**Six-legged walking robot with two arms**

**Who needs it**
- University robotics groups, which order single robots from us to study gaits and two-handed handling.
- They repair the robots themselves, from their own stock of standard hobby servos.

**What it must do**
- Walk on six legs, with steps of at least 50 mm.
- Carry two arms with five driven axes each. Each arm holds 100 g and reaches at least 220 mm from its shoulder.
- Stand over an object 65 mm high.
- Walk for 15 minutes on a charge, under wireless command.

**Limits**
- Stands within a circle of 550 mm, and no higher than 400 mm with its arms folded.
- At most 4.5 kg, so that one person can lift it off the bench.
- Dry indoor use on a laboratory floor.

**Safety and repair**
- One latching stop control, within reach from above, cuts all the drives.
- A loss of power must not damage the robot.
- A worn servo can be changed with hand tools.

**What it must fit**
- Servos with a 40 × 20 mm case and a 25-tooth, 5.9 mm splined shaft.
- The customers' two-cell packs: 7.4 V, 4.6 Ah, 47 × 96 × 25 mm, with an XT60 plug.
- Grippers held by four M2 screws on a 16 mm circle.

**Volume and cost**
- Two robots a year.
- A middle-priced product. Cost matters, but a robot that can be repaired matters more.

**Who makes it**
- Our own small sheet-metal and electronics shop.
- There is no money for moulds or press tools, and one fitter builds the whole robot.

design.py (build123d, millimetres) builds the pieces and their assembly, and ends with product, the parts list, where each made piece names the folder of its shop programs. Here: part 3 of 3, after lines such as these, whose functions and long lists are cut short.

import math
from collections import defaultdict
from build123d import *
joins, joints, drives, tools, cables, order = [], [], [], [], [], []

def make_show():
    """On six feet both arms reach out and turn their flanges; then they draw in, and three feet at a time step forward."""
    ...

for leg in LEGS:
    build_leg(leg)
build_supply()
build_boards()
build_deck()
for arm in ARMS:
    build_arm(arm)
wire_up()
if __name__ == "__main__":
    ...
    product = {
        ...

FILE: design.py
        # Rails. Battery, 7.4 V, 41 A peak: XT60 on the power board, where it parts at once into three fused branches.
        # Two of 20.5 A: 25 A fuse, 35 A relay, 24 A terminal, 14 AWG, regulator. Each regulator gives 6 V, 25 A peak, to one driver, which makes its own 5 V.
        # Walking takes up to 5.9 A a side: a regulator then loses 3.9 W, and at 7 K/W in open air reaches 55 C. Above a mean of 8 A (65 C) the controller sits the robot down.
        # One of 0.7 A: 1 A fuse, main switch, the protection's cut-off. It feeds the controller (0.1 A, 22 AWG, and its 5 V the radio) and the relays' coils.
        # The stop button breaks the coils' supply, and so cuts all drives. The controller switches their return: it sits the robot down and drops them
        # below 6.8 V, above 60 C at the thermistor, or when the radio falls silent, and drops them at once on the radio's stop command.
        # The protection reads both cells through the balance lead and cuts everything at 2.9 V a cell. The pack is charged outside, on a balancing charger.
        # Left driver: rear left, left and front left legs and the pale arm. Right driver: the other three legs and the black arm.
        # Each has 3 servos of 2.2 A, 7 of 1.8 A and 4 of 0.9 A at stall, 22.8 A in all, on 24 A terminals and 14 AWG.
        # Each servo holds its own motor bridge and potentiometer, and has one 22 AWG three-core lead (6 V, ground, pulse) to a 3 A plug. There are no brakes.
        # Its return runs through a 30 milliohm shunt on the driver, which the controller reads over the bus. A joint that draws more than half of its
        # stall current for a second is backed off; if the current stays, the relays drop. Should that fail, each servo has a resettable fuse that
        # holds no more than about that half: 1.1, 1 or 0.5 A.
        "cables": cables,
        "order": order,
        "show": make_show(),
        # On three feet, with both arms out and loaded, one foot carries 19 N. In the wide stance it stands 82 from the lift axis: less the leg's
        # own weight that is 1.5 N m of the lift servo's rated 1.6. The swing joint has no second bearing: the leg tilts the servo's shaft with 0.9 N m
        # when the feet are drawn in and 2 N m at worst, which is 145 MPa in the steel and 220 N or more on each of its bearings, about their static rating.
        # So it walks with its feet and arms drawn in, and reaches out on six feet; swing servos and their horns are wearing parts.
        "spec": {"grams": 3900, "volts": 7.4,
                 "loads": [{"on": "Sole-1", "newtons": 19, "way": [0, 0, 1]}]},
    }
